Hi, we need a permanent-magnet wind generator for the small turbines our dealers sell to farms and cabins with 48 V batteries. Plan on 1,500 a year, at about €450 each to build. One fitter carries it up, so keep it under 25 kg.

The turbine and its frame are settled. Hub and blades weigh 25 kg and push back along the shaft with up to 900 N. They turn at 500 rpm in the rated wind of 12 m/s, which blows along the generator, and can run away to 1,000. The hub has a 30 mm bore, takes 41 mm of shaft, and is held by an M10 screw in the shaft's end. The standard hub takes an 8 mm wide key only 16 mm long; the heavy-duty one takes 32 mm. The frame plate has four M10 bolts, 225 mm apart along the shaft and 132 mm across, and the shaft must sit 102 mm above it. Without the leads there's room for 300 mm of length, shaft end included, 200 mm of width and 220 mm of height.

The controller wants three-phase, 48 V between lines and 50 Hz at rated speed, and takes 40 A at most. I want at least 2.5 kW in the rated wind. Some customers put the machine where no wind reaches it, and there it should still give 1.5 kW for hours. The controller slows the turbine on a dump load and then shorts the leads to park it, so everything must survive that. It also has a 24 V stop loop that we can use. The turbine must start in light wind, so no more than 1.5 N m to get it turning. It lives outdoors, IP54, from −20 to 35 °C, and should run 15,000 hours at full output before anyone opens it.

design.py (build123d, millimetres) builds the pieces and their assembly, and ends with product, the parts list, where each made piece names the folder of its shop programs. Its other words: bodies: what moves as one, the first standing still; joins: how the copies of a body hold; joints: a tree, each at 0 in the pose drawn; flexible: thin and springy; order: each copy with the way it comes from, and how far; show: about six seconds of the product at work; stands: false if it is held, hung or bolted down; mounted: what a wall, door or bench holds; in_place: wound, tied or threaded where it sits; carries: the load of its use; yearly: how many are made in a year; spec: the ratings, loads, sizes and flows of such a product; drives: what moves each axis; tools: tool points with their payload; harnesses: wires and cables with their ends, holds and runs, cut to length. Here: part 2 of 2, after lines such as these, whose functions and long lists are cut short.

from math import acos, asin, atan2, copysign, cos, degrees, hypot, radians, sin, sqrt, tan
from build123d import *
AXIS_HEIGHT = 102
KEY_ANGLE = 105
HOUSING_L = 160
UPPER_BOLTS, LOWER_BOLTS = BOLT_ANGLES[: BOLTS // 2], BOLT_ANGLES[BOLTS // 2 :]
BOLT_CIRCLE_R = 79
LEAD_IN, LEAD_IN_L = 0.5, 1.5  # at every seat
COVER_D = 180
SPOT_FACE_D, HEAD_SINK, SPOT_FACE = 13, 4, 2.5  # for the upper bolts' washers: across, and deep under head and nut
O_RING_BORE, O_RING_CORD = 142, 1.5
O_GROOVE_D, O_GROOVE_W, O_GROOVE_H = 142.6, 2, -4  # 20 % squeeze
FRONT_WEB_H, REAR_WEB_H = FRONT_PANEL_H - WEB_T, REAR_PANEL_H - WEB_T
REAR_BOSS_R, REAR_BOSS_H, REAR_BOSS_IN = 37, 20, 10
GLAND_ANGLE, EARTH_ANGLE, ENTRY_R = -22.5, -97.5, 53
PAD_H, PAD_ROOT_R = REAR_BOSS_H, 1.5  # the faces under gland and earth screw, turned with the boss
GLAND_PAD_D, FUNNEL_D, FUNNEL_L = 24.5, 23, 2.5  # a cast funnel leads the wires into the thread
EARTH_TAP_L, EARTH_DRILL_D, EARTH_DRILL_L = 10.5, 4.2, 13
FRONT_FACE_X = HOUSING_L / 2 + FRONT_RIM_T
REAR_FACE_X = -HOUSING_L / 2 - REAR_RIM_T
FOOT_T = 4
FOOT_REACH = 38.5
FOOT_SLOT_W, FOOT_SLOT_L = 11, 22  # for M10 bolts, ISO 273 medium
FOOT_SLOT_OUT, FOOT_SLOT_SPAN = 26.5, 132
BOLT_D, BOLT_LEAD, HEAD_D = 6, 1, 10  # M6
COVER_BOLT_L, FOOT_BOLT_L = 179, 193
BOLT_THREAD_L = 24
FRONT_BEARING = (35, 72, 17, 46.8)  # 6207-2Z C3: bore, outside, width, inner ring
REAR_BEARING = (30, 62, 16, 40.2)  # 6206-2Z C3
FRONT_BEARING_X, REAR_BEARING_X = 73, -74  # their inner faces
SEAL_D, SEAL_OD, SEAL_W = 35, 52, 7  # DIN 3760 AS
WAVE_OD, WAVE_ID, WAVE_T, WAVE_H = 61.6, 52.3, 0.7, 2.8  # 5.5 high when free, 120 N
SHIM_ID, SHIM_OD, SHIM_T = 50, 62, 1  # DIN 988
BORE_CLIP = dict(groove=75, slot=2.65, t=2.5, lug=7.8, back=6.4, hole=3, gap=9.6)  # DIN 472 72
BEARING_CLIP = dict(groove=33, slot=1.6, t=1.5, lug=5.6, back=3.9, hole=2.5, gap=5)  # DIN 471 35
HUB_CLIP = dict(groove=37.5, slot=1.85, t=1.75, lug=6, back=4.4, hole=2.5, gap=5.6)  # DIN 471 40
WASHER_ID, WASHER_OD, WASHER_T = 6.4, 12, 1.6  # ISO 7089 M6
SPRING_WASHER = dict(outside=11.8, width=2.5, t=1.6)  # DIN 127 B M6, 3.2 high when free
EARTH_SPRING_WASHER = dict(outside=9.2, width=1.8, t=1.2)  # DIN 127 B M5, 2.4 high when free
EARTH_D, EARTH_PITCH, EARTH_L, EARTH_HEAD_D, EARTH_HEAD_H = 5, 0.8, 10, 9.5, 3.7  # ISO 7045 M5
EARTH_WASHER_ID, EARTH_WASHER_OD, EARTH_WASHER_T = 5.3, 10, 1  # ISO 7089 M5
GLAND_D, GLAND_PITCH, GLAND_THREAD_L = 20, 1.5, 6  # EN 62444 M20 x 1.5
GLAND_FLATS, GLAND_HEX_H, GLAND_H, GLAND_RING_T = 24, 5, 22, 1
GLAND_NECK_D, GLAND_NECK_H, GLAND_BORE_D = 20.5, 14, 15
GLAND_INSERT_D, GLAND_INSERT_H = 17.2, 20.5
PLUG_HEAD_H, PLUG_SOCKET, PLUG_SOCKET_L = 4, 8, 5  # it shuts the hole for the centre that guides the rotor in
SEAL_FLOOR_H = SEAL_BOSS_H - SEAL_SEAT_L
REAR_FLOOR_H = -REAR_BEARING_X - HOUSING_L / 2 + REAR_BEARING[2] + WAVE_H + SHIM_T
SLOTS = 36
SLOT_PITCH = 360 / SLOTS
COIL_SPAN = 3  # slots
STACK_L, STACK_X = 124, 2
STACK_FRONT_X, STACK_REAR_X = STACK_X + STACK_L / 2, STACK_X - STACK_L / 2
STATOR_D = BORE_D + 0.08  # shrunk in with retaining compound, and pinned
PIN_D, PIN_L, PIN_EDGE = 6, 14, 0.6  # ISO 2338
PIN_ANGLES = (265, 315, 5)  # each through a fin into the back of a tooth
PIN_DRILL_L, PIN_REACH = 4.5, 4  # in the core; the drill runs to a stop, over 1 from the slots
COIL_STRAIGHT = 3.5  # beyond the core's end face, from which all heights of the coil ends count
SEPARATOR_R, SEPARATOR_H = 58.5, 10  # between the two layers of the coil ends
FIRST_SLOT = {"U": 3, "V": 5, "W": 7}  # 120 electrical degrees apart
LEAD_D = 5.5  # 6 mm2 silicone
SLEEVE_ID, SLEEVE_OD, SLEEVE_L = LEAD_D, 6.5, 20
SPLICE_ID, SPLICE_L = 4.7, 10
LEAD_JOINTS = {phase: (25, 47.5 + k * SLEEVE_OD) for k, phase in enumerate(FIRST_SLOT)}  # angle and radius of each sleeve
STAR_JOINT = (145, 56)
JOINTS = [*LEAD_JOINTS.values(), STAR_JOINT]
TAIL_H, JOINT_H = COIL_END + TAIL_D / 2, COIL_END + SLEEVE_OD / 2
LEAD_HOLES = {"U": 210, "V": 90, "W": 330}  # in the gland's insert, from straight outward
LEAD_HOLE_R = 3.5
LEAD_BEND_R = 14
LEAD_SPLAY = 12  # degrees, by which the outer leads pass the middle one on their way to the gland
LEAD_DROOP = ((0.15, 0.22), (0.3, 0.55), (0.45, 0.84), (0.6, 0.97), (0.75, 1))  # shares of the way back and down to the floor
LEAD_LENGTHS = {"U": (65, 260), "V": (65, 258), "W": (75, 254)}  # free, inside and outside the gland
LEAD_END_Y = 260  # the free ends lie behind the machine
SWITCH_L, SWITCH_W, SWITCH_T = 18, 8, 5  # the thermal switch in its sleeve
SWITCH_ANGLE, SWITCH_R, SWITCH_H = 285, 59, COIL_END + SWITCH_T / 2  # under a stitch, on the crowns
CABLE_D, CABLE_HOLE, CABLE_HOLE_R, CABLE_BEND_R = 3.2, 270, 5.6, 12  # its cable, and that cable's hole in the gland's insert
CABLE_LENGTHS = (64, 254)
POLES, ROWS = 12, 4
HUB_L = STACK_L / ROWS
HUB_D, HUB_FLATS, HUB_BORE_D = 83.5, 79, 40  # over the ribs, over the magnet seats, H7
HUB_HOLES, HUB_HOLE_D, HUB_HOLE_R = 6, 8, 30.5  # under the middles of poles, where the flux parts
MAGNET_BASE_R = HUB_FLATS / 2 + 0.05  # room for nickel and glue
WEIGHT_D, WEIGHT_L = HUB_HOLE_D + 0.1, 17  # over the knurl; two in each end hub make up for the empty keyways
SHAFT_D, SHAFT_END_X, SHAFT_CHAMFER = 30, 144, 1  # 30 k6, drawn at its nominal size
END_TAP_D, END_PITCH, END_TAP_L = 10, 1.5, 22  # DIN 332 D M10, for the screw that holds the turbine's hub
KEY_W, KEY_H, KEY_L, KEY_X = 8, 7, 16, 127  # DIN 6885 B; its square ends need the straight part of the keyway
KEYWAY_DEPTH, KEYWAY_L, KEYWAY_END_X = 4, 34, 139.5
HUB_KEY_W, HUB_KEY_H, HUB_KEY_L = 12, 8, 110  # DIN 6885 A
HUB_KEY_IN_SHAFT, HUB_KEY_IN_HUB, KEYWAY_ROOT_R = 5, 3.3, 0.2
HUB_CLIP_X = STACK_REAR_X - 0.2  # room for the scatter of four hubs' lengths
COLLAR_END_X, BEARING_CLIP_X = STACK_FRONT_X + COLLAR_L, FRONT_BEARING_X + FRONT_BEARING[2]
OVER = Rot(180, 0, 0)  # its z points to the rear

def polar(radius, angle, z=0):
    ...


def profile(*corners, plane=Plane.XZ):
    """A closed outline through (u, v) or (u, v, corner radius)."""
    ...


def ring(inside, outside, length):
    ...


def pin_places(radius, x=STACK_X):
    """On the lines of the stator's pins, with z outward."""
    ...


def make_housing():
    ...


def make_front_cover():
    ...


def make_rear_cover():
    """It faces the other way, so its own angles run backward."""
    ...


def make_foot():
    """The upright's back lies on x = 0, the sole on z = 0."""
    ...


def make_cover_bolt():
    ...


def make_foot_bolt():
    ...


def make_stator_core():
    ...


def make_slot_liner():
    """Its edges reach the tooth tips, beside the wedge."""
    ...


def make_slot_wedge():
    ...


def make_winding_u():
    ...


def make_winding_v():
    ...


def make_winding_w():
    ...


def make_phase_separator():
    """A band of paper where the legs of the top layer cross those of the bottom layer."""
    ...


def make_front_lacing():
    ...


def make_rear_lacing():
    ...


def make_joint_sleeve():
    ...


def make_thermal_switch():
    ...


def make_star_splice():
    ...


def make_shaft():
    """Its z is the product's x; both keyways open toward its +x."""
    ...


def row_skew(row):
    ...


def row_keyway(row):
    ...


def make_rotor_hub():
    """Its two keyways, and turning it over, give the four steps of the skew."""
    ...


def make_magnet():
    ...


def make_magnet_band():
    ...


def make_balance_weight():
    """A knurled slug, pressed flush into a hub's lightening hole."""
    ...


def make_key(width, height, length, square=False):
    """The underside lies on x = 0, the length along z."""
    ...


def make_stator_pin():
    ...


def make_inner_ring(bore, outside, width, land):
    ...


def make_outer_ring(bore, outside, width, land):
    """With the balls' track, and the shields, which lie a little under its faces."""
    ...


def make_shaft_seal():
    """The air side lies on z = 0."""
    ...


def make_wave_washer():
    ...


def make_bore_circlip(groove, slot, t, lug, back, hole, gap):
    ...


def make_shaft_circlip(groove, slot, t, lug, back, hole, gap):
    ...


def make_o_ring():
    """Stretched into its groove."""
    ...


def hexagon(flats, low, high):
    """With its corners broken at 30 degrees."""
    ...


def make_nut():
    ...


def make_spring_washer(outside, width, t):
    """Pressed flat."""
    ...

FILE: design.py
def make_earth_screw():
    shank, head, edge = EARTH_D / 2, EARTH_HEAD_D / 2, EARTH_D / 10
    with BuildPart() as screw:
        revolve(profile((0, -EARTH_L), (shank - edge, -EARTH_L), (shank, edge - EARTH_L), (shank, 0), (head, 0), (head, EARTH_HEAD_H, 2), (0, EARTH_HEAD_H)), Axis.Z)
        with BuildSketch(Plane.XY.offset(EARTH_HEAD_H)):  # cross recess
            Rectangle(EARTH_D, 1)
            Rectangle(1, EARTH_D)
        extrude(amount=-shank, mode=Mode.SUBTRACT)
    return screw.part


def make_gland_body():
    """The cover's face is z = 0 for all parts of the gland."""
    thread, neck, bore = GLAND_D / 2, GLAND_NECK_D / 2, GLAND_BORE_D / 2
    with BuildPart() as body:
        add(hexagon(GLAND_FLATS, GLAND_RING_T, GLAND_HEX_H))
        revolve(profile((0, -GLAND_THREAD_L), (thread - LEAD_IN, -GLAND_THREAD_L), (thread, LEAD_IN - GLAND_THREAD_L), (thread, GLAND_RING_T),
                        (neck, GLAND_RING_T), (neck, GLAND_NECK_H), (0, GLAND_NECK_H)), Axis.Z)
        with Locations((0, 0, GLAND_NECK_H)):
            CounterBoreHole(bore, GLAND_INSERT_D / 2, GLAND_NECK_H - GLAND_HEX_H)
    return body.part


def make_gland_insert():
    """A hole for each lead, and one for the thermal switch's cable."""
    r = GLAND_INSERT_D / 2
    with BuildPart() as insert:
        revolve(profile((0, GLAND_HEX_H), (r, GLAND_HEX_H), (r, GLAND_NECK_H + 1), (GLAND_BORE_D / 2 + LEAD_IN, GLAND_INSERT_H), (0, GLAND_INSERT_H)), Axis.Z)
        with PolarLocations(LEAD_HOLE_R, len(LEAD_HOLES)):
            Hole(LEAD_D / 2)
        with Locations(polar(CABLE_HOLE_R, LEAD_HOLES["U"] - CABLE_HOLE)):
            Hole(CABLE_D / 2)
    return insert.part


def make_gland_nut():
    low, dome, mouth, neck = GLAND_HEX_H + 1, GLAND_FLATS / 2 - LEAD_IN, GLAND_BORE_D / 2 + LEAD_IN, GLAND_NECK_D / 2
    with BuildPart() as nut:
        add(hexagon(GLAND_FLATS, low, GLAND_NECK_H))
        revolve(profile((0, low), (dome, low), (dome, GLAND_H, 3), (0, GLAND_H)), Axis.Z)
        # the thread, then the cone that squeezes the insert
        revolve(profile((0, low), (neck, low), (neck, GLAND_NECK_H), (GLAND_INSERT_D / 2, GLAND_NECK_H + 1), (mouth, GLAND_INSERT_H),
                        (mouth, GLAND_H), (0, GLAND_H)), Axis.Z, mode=Mode.SUBTRACT)
    return nut.part


def make_plug():
    """It has the gland's thread and sealing ring; the cover's face is z = 0."""
    thread, head = GLAND_D / 2, GLAND_FLATS / 2
    with BuildPart() as plug:
        revolve(profile((0, -GLAND_THREAD_L), (thread - LEAD_IN, -GLAND_THREAD_L), (thread, LEAD_IN - GLAND_THREAD_L), (thread, GLAND_RING_T),
                        (head, GLAND_RING_T), (head, PLUG_HEAD_H, 1), (0, PLUG_HEAD_H)), Axis.Z)
        with BuildSketch(Plane.XY.offset(PLUG_HEAD_H)):
            RegularPolygon(PLUG_SOCKET / 2, 6, major_radius=False)
        extrude(amount=-PLUG_SOCKET_L, mode=Mode.SUBTRACT)
    return plug.part


# ---------------------------------------------------------------- places

SHAFT_LINE = Plane((0, 0, AXIS_HEIGHT), x_dir=(0, 1, 0), z_dir=(1, 0, 0)).location


def at(x, angle=0, radius=0):
    return SHAFT_LINE * Rot(0, 0, angle) * Pos(radius, 0, x)


def row_x(row):
    return STACK_REAR_X + (row + 0.5) * HUB_L


def hub_place(row):
    keyway = row_keyway(row)
    return at(row_x(row), KEY_ANGLE - keyway) if row_skew(row) < 0 else at(row_x(row), KEY_ANGLE + keyway) * OVER


def pole_angle(row, pole):
    return KEY_ANGLE + row_skew(row) + pole * 360 / POLES


def magnet_places(first_pole):
    return [at(row_x(row), pole_angle(row, pole), MAGNET_BASE_R) for row in range(ROWS) for pole in range(first_pole, POLES, 2)]


def weight_places(row, x):
    """In the two holes of that hub that lie opposite the key."""
    return [at(x, pole_angle(row, POLES / 2) + side * 180 / HUB_HOLES, HUB_HOLE_R) for side in (-1, 1)]


def joint_place(angle, radius, length, height=JOINT_H):
    return at(STACK_REAR_X - height, angle, radius) * Rot(-90, 0, 0) * Pos(0, 0, -length / 2)


PAD_X = -HOUSING_L / 2 - PAD_H
GLAND_PLACE = at(PAD_X, GLAND_ANGLE, ENTRY_R) * Rot(0, 0, LEAD_HOLES["U"]) * OVER
EARTH_PLACE = at(PAD_X, EARTH_ANGLE, ENTRY_R) * OVER
PLUG_PLACE = at(PAD_X) * OVER
NUT_SEATS = [(REAR_FACE_X + SPOT_FACE, a) for a in UPPER_BOLTS] + [(REAR_FACE_X - FOOT_T, a) for a in LOWER_BOLTS]
SEPARATOR_XS = (STACK_FRONT_X + COIL_STRAIGHT, STACK_REAR_X - COIL_STRAIGHT - SEPARATOR_H)
WAVE_X = REAR_BEARING_X - REAR_BEARING[2]

if __name__ == "__main__":
    foot, o_ring, nut, washer = make_foot(), make_o_ring(), make_nut(), ring(WASHER_ID, WASHER_OD, WASHER_T)
    cover_bolt, foot_bolt, spring_washer = make_cover_bolt(), make_foot_bolt(), make_spring_washer(**SPRING_WASHER)
    liner, wedge, separator, sleeve = make_slot_liner(), make_slot_wedge(), make_phase_separator(), make_joint_sleeve()
    hub, magnet, weight = make_rotor_hub(), make_magnet(), make_balance_weight()
    pin, sealing_ring = make_stator_pin(), ring(GLAND_D + 0.2, GLAND_FLATS, GLAND_RING_T)
    assembly = Compound(children=[
        at(0) * make_housing(),  # Housing-1
        at(HOUSING_L / 2) * make_front_cover(),  # Front cover-1
        at(-HOUSING_L / 2) * OVER * make_rear_cover(),  # Rear cover-1
        Pos(FRONT_FACE_X, 0, 0) * foot,  # Foot-1
        Pos(REAR_FACE_X, 0, 0) * Rot(0, 0, 180) * foot,  # Foot-2
        *[at(FRONT_FACE_X - HEAD_SINK + WASHER_T, a, BOLT_CIRCLE_R) * cover_bolt for a in UPPER_BOLTS],  # Cover bolt
        *[at(FRONT_FACE_X + FOOT_T + WASHER_T, a, BOLT_CIRCLE_R) * foot_bolt for a in LOWER_BOLTS],  # Foot bolt
        *[at(x, a, BOLT_CIRCLE_R) * OVER * washer for x, a in NUT_SEATS],  # Washer
        *[at(FRONT_FACE_X + FOOT_T, a, BOLT_CIRCLE_R) * washer for a in LOWER_BOLTS],  # Washer
        *[at(FRONT_FACE_X - HEAD_SINK, a, BOLT_CIRCLE_R) * washer for a in UPPER_BOLTS],  # Washer
        *[at(x - WASHER_T, a, BOLT_CIRCLE_R) * OVER * spring_washer for x, a in NUT_SEATS],  # Spring washer
        *[at(x - WASHER_T - SPRING_WASHER["t"], a, BOLT_CIRCLE_R) * OVER * nut for x, a in NUT_SEATS],  # Nut
        *[at(side * (HOUSING_L / 2 + O_GROOVE_H + O_GROOVE_W / 2)) * o_ring for side in (1, -1)],  # O-ring
        at(STACK_X) * make_stator_core(),  # Stator core-1
        *[SHAFT_LINE * place * pin for place in pin_places(STATOR_D / 2 - PIN_REACH)],  # Stator pin
        *[at(STACK_X, k * SLOT_PITCH) * liner for k in range(SLOTS)],  # Slot liner
        *[at(STACK_X, k * SLOT_PITCH) * wedge for k in range(SLOTS)],  # Slot wedge
        at(STACK_X) * make_winding_u(),  # Winding U-1
        at(STACK_X) * make_winding_v(),  # Winding V-1
        at(STACK_X) * make_winding_w(),  # Winding W-1
        *[at(x) * separator for x in SEPARATOR_XS],  # Phase separator
        at(STACK_FRONT_X) * make_front_lacing(),  # Front lacing-1
        at(STACK_REAR_X) * make_rear_lacing(),  # Rear lacing-1
        *[joint_place(*place, SLEEVE_L) * sleeve for place in JOINTS],  # Joint sleeve
        joint_place(*STAR_JOINT, SPLICE_L) * make_star_splice(),  # Star splice-1
        joint_place(SWITCH_ANGLE, SWITCH_R, SWITCH_L, SWITCH_H) * make_thermal_switch(),  # Thermal switch-1
        at(0, KEY_ANGLE) * make_shaft(),  # Shaft-1
        at(KEY_X, KEY_ANGLE, SHAFT_D / 2 - KEYWAY_DEPTH) * make_key(KEY_W, KEY_H, KEY_L, square=True),  # Shaft key-1
        at(STACK_X, KEY_ANGLE, HUB_BORE_D / 2 - HUB_KEY_IN_SHAFT) * make_key(HUB_KEY_W, HUB_KEY_H, HUB_KEY_L),  # Rotor key-1
        *[hub_place(row) * hub for row in range(ROWS)],  # Rotor hub
        *[place * magnet for place in magnet_places(0)],  # North magnet
        *[place * magnet for place in magnet_places(1)],  # South magnet
        at(STACK_REAR_X) * make_magnet_band(),  # Magnet band-1
        *[place * weight for place in weight_places(0, STACK_REAR_X + WEIGHT_L / 2)],  # Balance weight
        *[place * weight for place in weight_places(ROWS - 1, STACK_FRONT_X - WEIGHT_L / 2)],  # Balance weight
        at(HUB_CLIP_X) * OVER * make_shaft_circlip(**HUB_CLIP),  # Hub circlip-1
        at(FRONT_BEARING_X) * make_inner_ring(*FRONT_BEARING),  # Front bearing inner-1
        at(FRONT_BEARING_X) * make_outer_ring(*FRONT_BEARING),  # Front bearing outer-1
        at(FRONT_BEARING_X) * OVER * make_bore_circlip(**BORE_CLIP),  # Bore circlip-1
        at(BEARING_CLIP_X) * make_shaft_circlip(**BEARING_CLIP),  # Bearing circlip-1
        at(HOUSING_L / 2 + SEAL_FLOOR_H + SEAL_W) * OVER * make_shaft_seal(),  # Shaft seal-1
        at(REAR_BEARING_X) * OVER * make_inner_ring(*REAR_BEARING),  # Rear bearing inner-1
        at(REAR_BEARING_X) * OVER * make_outer_ring(*REAR_BEARING),  # Rear bearing outer-1
        at(WAVE_X) * OVER * make_wave_washer(),  # Wave washer-1
        at(WAVE_X - WAVE_H) * OVER * ring(SHIM_ID, SHIM_OD, SHIM_T),  # Shim ring-1
        GLAND_PLACE * make_gland_body(),  # Gland body-1
        GLAND_PLACE * sealing_ring,  # Gland sealing ring-1
        GLAND_PLACE * make_gland_insert(),  # Gland insert-1
        GLAND_PLACE * make_gland_nut(),  # Gland dome nut-1
        PLUG_PLACE * make_plug(),  # Blanking plug-1
        PLUG_PLACE * sealing_ring,  # Plug sealing ring-1
        EARTH_PLACE * ring(EARTH_WASHER_ID, EARTH_WASHER_OD, EARTH_WASHER_T),  # Earth washer-1
        EARTH_PLACE * Pos(0, 0, EARTH_WASHER_T) * make_spring_washer(**EARTH_SPRING_WASHER),  # Earth spring washer-1
        EARTH_PLACE * Pos(0, 0, EARTH_WASHER_T + EARTH_SPRING_WASHER["t"]) * make_earth_screw(),  # Earth screw-1
    ])

# ---------------------------------------------------------------- product

# Output: at 500 rpm, 50 Hz, a fundamental of 2.2 mWb a pole, 84 turns a phase and a skew factor of 0.96 give
# 69 V between open leads when cold. With the copper at 125 C and the magnets at 95 C that is 65 V, behind 0.217 ohm and
# 0.33 ohm of reactance a phase: 48 V and 3 kW at 36 A. Copper takes 845 W, iron and friction 55, the shaft 75 N m.
# Warm and unloaded, the teeth carry 1.74 T at most, and the yoke 1.66 T.
# Heat: the rating, 10.6 A/mm2, holds in the open in the turbine's rated wind, 12 m/s along the fins. Fins, covers and feet
# then shed 14 W/K: in air of 25 C the frame reaches 90 C and the winding 125 C, of class H's 180. Sheltered, it gives 3 kW
# for a quarter of an hour and 1.9 kW (20 A) without end. The thermal switch opens at 150 C in the coil ends, before the
# magnets reach their 150 C; seals, grease, lacing and glues bear 180 C.
# Braking: shorted leads carry about 100 A and hold 103 N m at 500 rpm, 143 at 200, but less than the turbine gives from
# 750 up. So the controller slows the turbine on its dump load and by furling, and must short the leads only below 500, to park it: a limit still to be set there.
# Torque runs from the shaft key over shaft, rotor key, hubs and their ribs to the magnets, and comes back over stator,
# housing, covers and bolts to the feet. The short shaft key bears 105 MPa at full rating and 200 when braking; its keyway
# takes one of 32 with round ends, which bears two thirds of that. The through bolts, at 4 N m, hold 350 N m in each joint; heat doubles
# their 3.7 kN, which is then 95 MPa under a washer.
# Stator seat: 0.04 to 0.08 tight, which at -30 C is at most 160 MPa in the 2.7 webs under the bolts' passages, of the
# alloy's 170. From 45 to 70 C up the housing would outgrow the core: the bond, with under 5 MPa across it, then keeps the
# two together and passes the heat. The three fitted pins bear 32 MPa if they alone take the braking torque.
# The front bearing takes the wind's thrust: 80,000 h for its races, about 20,000 at full rating for its grease. The rear
# one slides against its wave washer. At twice the speed, each magnet pulls on glue and band with 15 N.
# The keys and the hubs' empty keyways put the rotor 700 g mm out of balance. The four weights leave under 50, where
# ISO 21940 G 6.3 allows 400 at twice the speed.
VOLTS, AMPS, WATTS, RPM = 48, 36, 3000, 500
TORQUE, BRAKE_TORQUE = 75, 143  # N m at the shaft: at full rating, and at most with the leads shorted (cold, 200 rpm)
TURBINE_KG, TURBINE_THRUST = 25, 900  # hub and blades, and the wind's push on them in N
FRONT, REAR = [1, 0, 0], [-1, 0, 0]
GLAND = "cable gland M20 x 1.5, nickel-plated brass, FKM seals for 180 C, IP68, with four-hole insert 3 x 5.5 + 3.2"
PLUG = "blanking plug M20 x 1.5, nickel-plated brass, with FKM sealing ring, IP68"
ENTRY_THREAD = {"male": True, "d": GLAND_D, "pitch": GLAND_PITCH, "from": [0, 0, GLAND_RING_T], "to": [0, 0, -GLAND_THREAD_L]}


def point(x, angle=0, radius=0):
    return list(at(x, angle, radius).position)


def outward(angle):
    return [0, cos(radians(angle)), sin(radians(angle))]


def copies(name, last, first=1):
    return [f"{name}-{k}" for k in range(first, last + 1)]


def bolt_thread(length):
    return {"male": True, "d": BOLT_D, "pitch": BOLT_LEAD, "from": [0, 0, BOLT_THREAD_L - length], "to": [0, 0, -length]}


def tap(d, pitch, mouth, depth):
    return {"male": False, "d": d, "pitch": pitch, "from": list(mouth), "to": list(mouth - Vector(0, 0, depth))}


def lead_bend(start, ahead, toward, radius, angles):
    return [start + ahead * radius * sin(radians(a)) + toward * radius * (1 - cos(radians(a))) for a in angles]


def way_out(start, out, straight, hole_angle, hole_r, heading, bend_r, d, row, lengths):
    """Dressed from the start along the coil ends, through its hole in the gland, and round to its row on the floor behind: the free end, and hold and runs."""
    back, toward = Vector(REAR), Vector(outward(GLAND_ANGLE + heading))
    hole = Vector(point(PAD_X, GLAND_ANGLE, ENTRY_R)) + Vector(outward(GLAND_ANGLE + hole_angle)) * hole_r
    inside = lead_bend(Vector(start.X - bend_r, hole.Y, hole.Z), -back, toward, bend_r, range(90, -1, -15))
    along = Edge.make_spline([start + out * straight, inside[0]], [out, -toward])
    outside_r = LEAD_BEND_R + LEAD_HOLE_R - hole_r * cos(radians(hole_angle))
    outside = lead_bend(hole + back * GLAND_H, back, Vector(outward(GLAND_ANGLE)), outside_r, range(0, 101, 25))
    top, end = outside[-1], Vector(REAR_FACE_X - FOOT_SLOT_W - 1.5 * LEAD_D * row, LEAD_END_Y, d / 2)
    droop = [top + Vector((end.X - top.X) * down, (end.Y - top.Y) * behind, (end.Z - top.Z) * down) for behind, down in LEAD_DROOP]
    return {"by": "open", "at": list(end), "out": [0, -1, 0]}, {
        "holds": {"gland": {"by": "Gland insert-1", "at": list(hole + back * (GLAND_HEX_H + GLAND_INSERT_H) / 2), "along": REAR}},
        "runs": [
            {"via": ["stator", lengths[0], *[list(along @ (k / 4)) for k in range(4)], *map(list, inside), "gland"], "dressed": True},
            {"via": ["gland", lengths[1], *map(list, outside + droop), "controller"], "dressed": True},
        ],
    }


def lead(number, phase):
    angle, radius = LEAD_JOINTS[phase]
    joint, out = Vector(point(STACK_REAR_X - JOINT_H, angle, radius)), Vector(outward(angle - 90))
    heading = 90 - LEAD_SPLAY * cos(radians(LEAD_HOLES[phase]))
    free_end, way = way_out(joint, out, SLEEVE_L / 2, LEAD_HOLES[phase], LEAD_HOLE_R, heading, LEAD_BEND_R, LEAD_D, len(LEAD_JOINTS) - number, LEAD_LENGTHS[phase])
    return {
        "name": f"Lead {phase}",
        "after": "@rear end",  # it is welded on before the stator is sleeved, laced and varnished, and takes this shape as the cover closes
        "ends": {"stator": {"on": f"Winding {phase}-1", "by": "weld", "at": list(joint), "out": list(out), "after": f"Joint sleeve-{number}"}, "controller": free_end},
        "wires": [[phase, "stator.1", "controller.1", "6 mm2 silicone black", AMPS]],
        **way,
    }


def switch_cable():
    out = Vector(outward(SWITCH_ANGLE + 90))
    start = Vector(point(STACK_REAR_X - JOINT_H, SWITCH_ANGLE, SWITCH_R)) + out * SWITCH_L / 2
    free_end, way = way_out(start, out, CABLE_D, CABLE_HOLE, CABLE_HOLE_R, CABLE_HOLE, CABLE_BEND_R, CABLE_D, len(LEAD_JOINTS), CABLE_LENGTHS)
    return {
        "name": "Thermal switch cable",
        "after": "@rear end",
        "ends": {"stator": {"on": "Thermal switch-1", "by": "lead", "at": list(start), "out": list(out)}, "controller": free_end},
        "cables": [{"kind": "2x0.14 PTFE cable", "d": CABLE_D, "from": "stator", "to": "controller",
                    "cores": [["TB1", "1", "1", "white", 0.1], ["TB2", "2", "2", "brown", 0.1]]}],
        **way,
    }


HUBS, LINERS, WEDGES = copies("Rotor hub", ROWS), copies("Slot liner", SLOTS), copies("Slot wedge", SLOTS)
WEIGHTS, PINS = copies("Balance weight", 4), copies("Stator pin", len(PIN_ANGLES))
SEPARATORS, WINDINGS = copies("Phase separator", 2), [f"Winding {phase}-1" for phase in FIRST_SLOT]
MAGNET_ROWS = [[f"{('North', 'South')[pole % 2]} magnet-{(row * POLES + pole) // 2 + 1}" for pole in range(POLES)] for row in range(ROWS)]

product = {
    "name": "Permanent magnet wind generator, 48 V 3 kW",
    "yearly": 1500,
    "pieces": {
        "Housing": {"folder": "housing", "material": "aluminium 6063-T6", "finish": "white paint", "inside": "aluminium"},
        # both covers are heat-treated to T6 between casting and turning, which has no step of its own
        "Front cover": {"folder": "front_cover", "material": "aluminium A356", "finish": "white paint"},
        "Rear cover": {"folder": "rear_cover", "material": "aluminium A356", "finish": "white paint",
                       "threads": [tap(GLAND_D, GLAND_PITCH, polar(ENTRY_R, -GLAND_ANGLE, PAD_H), PAD_H - REAR_WEB_H - FUNNEL_L),
                                   tap(GLAND_D, GLAND_PITCH, Vector(0, 0, REAR_BOSS_H), REAR_BOSS_H - REAR_FLOOR_H),
                                   tap(EARTH_D, EARTH_PITCH, polar(ENTRY_R, -EARTH_ANGLE, PAD_H), EARTH_TAP_L)]},
        "Foot": {"folder": "foot", "material": "steel DC01", "finish": "white paint"},
        "Cover bolt": {"folder": "cover_bolt", "material": "bolt steel 23MnB4", "finish": "zinc steel", "threads": [bolt_thread(COVER_BOLT_L)]},
        "Foot bolt": {"folder": "foot_bolt", "material": "bolt steel 23MnB4", "finish": "zinc steel", "threads": [bolt_thread(FOOT_BOLT_L)]},
        "Stator core": {"folder": "stator_core", "material": "electrical steel M400-50A", "finish": "steel"},
        "Slot liner": {"folder": "slot_liner", "material": "aramid paper", "finish": "#eee8d5 plastic"},
        "Slot wedge": {"folder": "slot_wedge", "material": "pultruded GRP", "finish": "#c9c58a plastic"},
        "Winding U": {"folder": "winding_u", "material": "copper winding", "finish": "copper"},
        "Winding V": {"folder": "winding_v", "material": "copper winding", "finish": "copper"},
        "Winding W": {"folder": "winding_w", "material": "copper winding", "finish": "copper"},
        "Phase separator": {"folder": "phase_separator", "material": "insulation winding", "finish": "#eee8d5 plastic"},
        "Shaft": {"folder": "shaft", "material": "steel C45", "finish": "steel",
                  "threads": [tap(END_TAP_D, END_PITCH, Vector(0, 0, SHAFT_END_X), END_TAP_L)]},
        "Rotor hub": {"folder": "rotor_hub", "material": "sintered steel", "finish": "blackened steel"},  # soft magnetic iron powder
        "North magnet": {"folder": "magnet", "material": "magnet NdFeB", "finish": "nickel"},
        "South magnet": {"folder": "magnet", "material": "magnet NdFeB", "finish": "nickel"},
        "Magnet band": {"folder": "magnet_band", "material": "insulation winding", "finish": "#c9c58a plastic"},
        "Balance weight": {"folder": "balance_weight", "material": "cold-heading steel C10C", "finish": "zinc steel"},
        "Front lacing": {"bought": "woven glass lacing tape 2.5 x 0.4, class H, 1.6 m", "material": "fabric", "finish": "white fabric", "grams": 2},
        "Rear lacing": {"bought": "woven glass lacing tape 2.5 x 0.4, class H, 1.7 m", "material": "fabric", "finish": "white fabric", "grams": 2},
        "Joint sleeve": {"bought": "glass braid sleeving 5.5 x 20, class H", "material": "fabric", "finish": "white fabric", "grams": 0.3},
        "Star splice": {"bought": "tinned copper parallel splice 10 mm2, DIN 46341 A", "material": "copper", "finish": "tin", "grams": 0.6},
        "Thermal switch": {"bought": "bimetal winding thermostat 150 C, opens when hot, 24 V 1 A, sleeved, with two-core lead", "material": "steel", "finish": "#d9d9d0 plastic", "grams": 2},
        "Stator pin": {"bought": f"ISO2338 {PIN_D}x{PIN_L}", "finish": "stainless steel"},
        "Shaft key": {"bought": "parallel key DIN6885 B 8 x 7 x 16, steel C45", "material": "steel C45", "finish": "steel", "grams": 7},
        "Rotor key": {"bought": "parallel key DIN6885 A 12 x 8 x 110, steel C45", "material": "steel C45", "finish": "bright steel", "grams": 80},
        # both bearings have steel shields and polyurea motor grease for -40 to 180 C (2Z C3)
        "Front bearing inner": {"bought": "BEARING 6207"},
        "Front bearing outer": {"bought": "BEARING 6207"},
        "Rear bearing inner": {"bought": "BEARING 6206"},
        "Rear bearing outer": {"bought": "BEARING 6206"},
        "Bore circlip": {"bought": "bore circlip DIN 472 72 x 2.5, groove 75 x 2.65", "material": "spring steel", "finish": "blackened spring steel", "grams": 20, "flexible": True},
        "Bearing circlip": {"bought": "shaft circlip DIN 471 35 x 1.5, groove 33 x 1.6", "material": "spring steel", "finish": "blackened spring steel", "grams": 4, "flexible": True},
        "Hub circlip": {"bought": "shaft circlip DIN 471 40 x 1.75, groove 37.5 x 1.85", "material": "spring steel", "finish": "blackened spring steel", "grams": 6, "flexible": True},
        "Shaft seal": {"bought": "rotary shaft seal 35 x 52 x 7, type AS, FKM", "material": "rubber FKM", "finish": "black rubber", "grams": 18},
        "Wave washer": {"bought": "wave spring washer for bearing 6206, 61.6 x 52.3 x 0.7, 120 N", "material": "spring steel", "finish": "bright steel", "grams": 4.6},
        "Shim ring": {"bought": "shim ring 50 x 62 x 1, steel, DIN 988", "material": "steel", "finish": "bright steel", "grams": 8},
        "O-ring": {"bought": f"ORING {O_RING_BORE}x{O_RING_CORD}", "material": "rubber FKM"},
        "Washer": {"bought": "ISO7089 M6", "finish": "zinc steel"},
        "Spring washer": {"bought": "spring lock washer M6, DIN 127 B, 6.1 x 11.8 x 1.6", "material": "spring steel", "finish": "zinc steel", "grams": 0.9},
        "Nut": {"bought": "ISO4032 M6", "finish": "zinc steel"},
        "Earth screw": {"bought": "ISO7045 M5x10", "finish": "zinc steel"},
        "Earth washer": {"bought": "ISO7089 M5", "finish": "zinc steel"},
        "Earth spring washer": {"bought": "spring lock washer M5, DIN 127 B, 5.1 x 9.2 x 1.2", "material": "spring steel", "finish": "zinc steel", "grams": 0.4},
        "Gland body": {"bought": GLAND, "material": "brass", "finish": "nickel", "grams": 28, "threads": [ENTRY_THREAD]},
        "Gland sealing ring": {"bought": GLAND, "material": "rubber FKM", "finish": "black rubber", "grams": 0.2},
        "Gland insert": {"bought": GLAND, "material": "rubber FKM", "finish": "black rubber", "grams": 3},
        "Gland dome nut": {"bought": GLAND, "material": "brass", "finish": "nickel", "grams": 20},
        "Blanking plug": {"bought": PLUG, "material": "brass", "finish": "nickel", "grams": 27, "threads": [ENTRY_THREAD]},
        "Plug sealing ring": {"bought": PLUG, "material": "rubber FKM", "finish": "black rubber", "grams": 0.2},
    },
    "bodies": {
        "frame": ["Housing-1"],
        "rotor": ["Shaft-1", "Shaft key-1", "Rotor key-1", *HUBS, *sum(MAGNET_ROWS, []), "Magnet band-1", *WEIGHTS,
                  "Hub circlip-1", "Bearing circlip-1", "Front bearing inner-1", "Rear bearing inner-1"],
    },
    "joins": [
        ["Stator core-1", "Housing-1", "press"],  # a bonded shrink fit
        *[[pin, copy, "press"] for pin in PINS for copy in ("Housing-1", "Stator core-1")],
        # the wound stator is dipped in varnish and baked
        *[[copy, "Stator core-1", "glue"] for copy in LINERS + WEDGES],
        *[[winding, liner, "glue"] for winding, first in zip(WINDINGS, FIRST_SLOT.values()) for liner in LINERS[first % COIL_SPAN :: COIL_SPAN]],
        *[[copy, winding, "glue"] for copy in (*SEPARATORS, "Front lacing-1", "Rear lacing-1") for winding in WINDINGS],
        *[["Rear lacing-1", f"Joint sleeve-{number}", "glue"] for number in (1, 3, 4)],
        *[["Joint sleeve-2", f"Joint sleeve-{number}", "glue"] for number in (1, 3)],
        ["Rear lacing-1", "Thermal switch-1", "glue"],
        *[["Star splice-1", winding, "weld"] for winding in WINDINGS],  # hot-crimped: the current burns off the enamel and fuses the wires
        *[[copy, "Shaft-1", "press"] for copy in ("Shaft key-1", "Rotor key-1", "Front bearing inner-1", "Rear bearing inner-1")],
        # the rotor's glues bear 180 C: retaining compound in the hubs' bores and on the key, epoxy under magnets and band
        *[[hub, "Shaft-1", "glue"] for hub in HUBS],
        *[[copy, hub, "glue"] for hub, row in zip(HUBS, MAGNET_ROWS) for copy in row],
        *[["Magnet band-1", copy, "glue"] for row in MAGNET_ROWS for copy in row],
        *[[copy, hub, "press"] for hub, pair in ((HUBS[0], WEIGHTS[:2]), (HUBS[-1], WEIGHTS[2:])) for copy in pair],
        ["Shaft seal-1", "Front cover-1", "press"],
    ],

    "joints": [{"name": "shaft", "type": "hinge", "on": "frame", "moves": "rotor", "at": point(0), "axis": FRONT}],
    # No motor: the user's turbine turns the shaft. This is the torque between the stator and the magnets under the band,
    # which holds against it
    "drives": [{"joint": "shaft", "by": ["Stator core-1", "Magnet band-1"], "rated": TORQUE, "peak": BRAKE_TORQUE, "speed": 6 * RPM, "brake": False}],
    "tools": [{"on": "Shaft-1", "at": point(KEY_X), "payload_kg": TURBINE_KG}],
    "carries": [{"on": ["Shaft-1"], "newtons": 10 * TURBINE_KG}, {"on": ["Shaft-1"], "newtons": TURBINE_THRUST, "way": REAR}],
    "stands": False,
    "mounted": ["Foot-1", "Foot-2"],
    # Source: the star-connected winding, 3 x 48 V, 36 A, 50 Hz. Leads U, V and W, 6 mm2 silicone, carry it to the
    # user's rectifier, brake switch and dump load, which stand apart with the battery's fuse; an open lead would let
    # the turbine run away, so there is none here. The thermal switch on the rear coil ends lies in that controller's stop
    # loop, 24 V 0.1 A, by a two-core cable of its own: when it opens, or a core breaks, the turbine is slowed and parked.
    # The user clamps leads and cable within 150 mm of the gland, and puts the earth wire under the earth screw.
    "harnesses": [*(lead(number, phase) for number, phase in enumerate(LEAD_JOINTS, 1)), switch_cable()],
    "order": [
        {"put": ["Housing-1"]},
        {"group": "stator", "steps": [
            {"put": ["Stator core-1"]},
            {"put": LINERS, "from": REAR, "travel": 140},
            # the coils are wound on formers and fed through the slots' mouths, the phases by turns, with the separators between the layers
            *[{"put": [winding], "in_place": "wound"} for winding in WINDINGS],
            {"put": SEPARATORS, "in_place": "wound"},
            {"put": WEDGES, "from": FRONT, "travel": 140},
            *[{"put": [copy], "from": outward(STAR_JOINT[0] + 90), "travel": 80} for copy in ("Star splice-1", "Joint sleeve-4")],
            *[{"put": [f"Joint sleeve-{number}"], "from": outward(angle - 90), "travel": 80} for number, (angle, _) in enumerate(LEAD_JOINTS.values(), 1)],
            {"put": ["Thermal switch-1"], "from": REAR, "travel": 20},
            {"put": ["Front lacing-1", "Rear lacing-1"], "in_place": "tied"},
        ]},
        {"put": ["@stator"], "from": REAR, "travel": 175},  # wet with slow retaining compound for 200 C, on an indexed mandrel, into the housing at 120 C
        *[{"put": [pin], "from": outward(angle), "travel": 25} for pin, angle in zip(PINS, PIN_ANGLES)],  # sealed in with the same compound
        {"group": "front end", "steps": [
            {"put": ["Front cover-1"]},
            {"put": ["Front bearing outer-1", "Front bearing inner-1"], "from": REAR, "travel": 30},
            {"put": ["Bore circlip-1"], "from": REAR, "travel": 15},
            {"put": ["O-ring-1"], "from": REAR, "travel": 20},
        ]},
        {"group": "rotor", "steps": [
            {"put": ["Shaft-1"]},
            {"put": ["Rotor key-1"], "from": outward(KEY_ANGLE), "travel": 15},
            # all hubs are turned against the same flank of the key until their glue has set, so that the rows' cogging cancels
            *[{"put": [hub], "from": REAR, "travel": 160} for hub in reversed(HUBS)],  # by their dimples, one to four
            {"put": ["Hub circlip-1"], "from": REAR, "travel": 40},
            *[{"put": [copy], "from": outward(pole_angle(row, pole)), "travel": 20} for row in range(ROWS) for pole, copy in enumerate(MAGNET_ROWS[row])],
            {"put": ["Magnet band-1"], "in_place": "wound"},
            {"put": WEIGHTS[:2], "from": REAR, "travel": 55},  # at the balancing machine
            {"put": WEIGHTS[2:], "from": FRONT, "travel": 100},
            {"put": ["@front end"], "from": FRONT, "travel": 90},
            {"put": ["Bearing circlip-1"], "from": FRONT, "travel": 65},
            {"put": ["Shaft seal-1"], "from": FRONT, "travel": 60},  # greased, over a sleeve that covers keyway and shoulder
            {"put": ["Rear bearing inner-1", "Rear bearing outer-1"], "from": REAR, "travel": 25},
        ]},
        # between centres, against the magnets' pull; the rear centre, a bar of 18, reaches through the waiting rear cover, and stays until the cover bolts are tight
        {"put": ["@rotor"], "from": FRONT, "travel": 180},
        {"group": "rear end", "steps": [
            {"put": ["Rear cover-1"]},
            {"put": ["Shim ring-1"], "from": FRONT, "travel": 30},
            {"put": ["Wave washer-1"], "from": FRONT, "travel": 30},
            {"put": ["O-ring-2"], "from": FRONT, "travel": 20},
            {"put": ["Gland body-1", "Gland sealing ring-1", "Gland insert-1", "Gland dome nut-1"], "from": REAR, "travel": 20},
        ]},
        {"put": ["@rear end"], "from": REAR, "travel": 30},  # along that centre and the leads, with the gland's nut slack
        {"put": copies("Washer", 16, 13), "from": FRONT, "travel": 20},
        {"put": copies("Cover bolt", 4), "from": FRONT, "travel": 200},
        {"put": copies("Washer", 4), "from": REAR, "travel": 20},
        {"put": copies("Spring washer", 4), "from": REAR, "travel": 20},
        {"put": copies("Nut", 4), "from": REAR, "travel": 20},
        {"put": ["Blanking plug-1", "Plug sealing ring-1"], "from": REAR, "travel": 20},
        {"put": ["Foot-1"], "from": FRONT, "travel": 70},
        {"put": copies("Washer", 12, 9), "from": FRONT, "travel": 20},
        {"put": copies("Foot bolt", 4), "from": FRONT, "travel": 200},
        {"put": ["Foot-2"], "from": REAR, "travel": 40},
        {"put": copies("Washer", 8, 5), "from": REAR, "travel": 20},
        {"put": copies("Spring washer", 8, 5), "from": REAR, "travel": 20},
        {"put": copies("Nut", 8, 5), "from": REAR, "travel": 20},
        {"put": ["Earth washer-1"], "from": REAR, "travel": 20},
        {"put": ["Earth spring washer-1"], "from": REAR, "travel": 20},
        {"put": ["Earth screw-1"], "from": REAR, "travel": 20},
        {"put": ["Shaft key-1"], "from": outward(KEY_ANGLE), "travel": 15},
    ],
    "show": [{"move": {"shaft": 360}, "seconds": 2}, {"move": {"shaft": 1800}, "seconds": 4, "steady": True}],
    "spec": {
        "volts": VOLTS, "amps": AMPS, "watts": WATTS, "hz": POLES * RPM / 120, "ka": 0.1, "watts_lost": 900, "cooling": "IC410", "ip": 54,  # warm, in rated wind
        "grams": 19000,
        "size": [SHAFT_END_X - REAR_FACE_X + FOOT_REACH, COVER_D, AXIS_HEIGHT + COVER_D / 2],
        "loads": [{"joint": "shaft", "newton_metres": BRAKE_TORQUE}],
        "mates": [["Gland body-1", "gland M20"], ["Shaft-1", "keyed shaft 30"], ["Shaft-1", "M10"],
                  ["Foot-1", f"holes {FOOT_SLOT_SPAN}"], ["Foot-2", f"holes {FOOT_SLOT_SPAN}"]],
        "swap": {"pull": [0, 0, 1], "grip": "Housing-1", "release": "four M10 bolts in the feet", "live": False, "tools": True},
    },
}
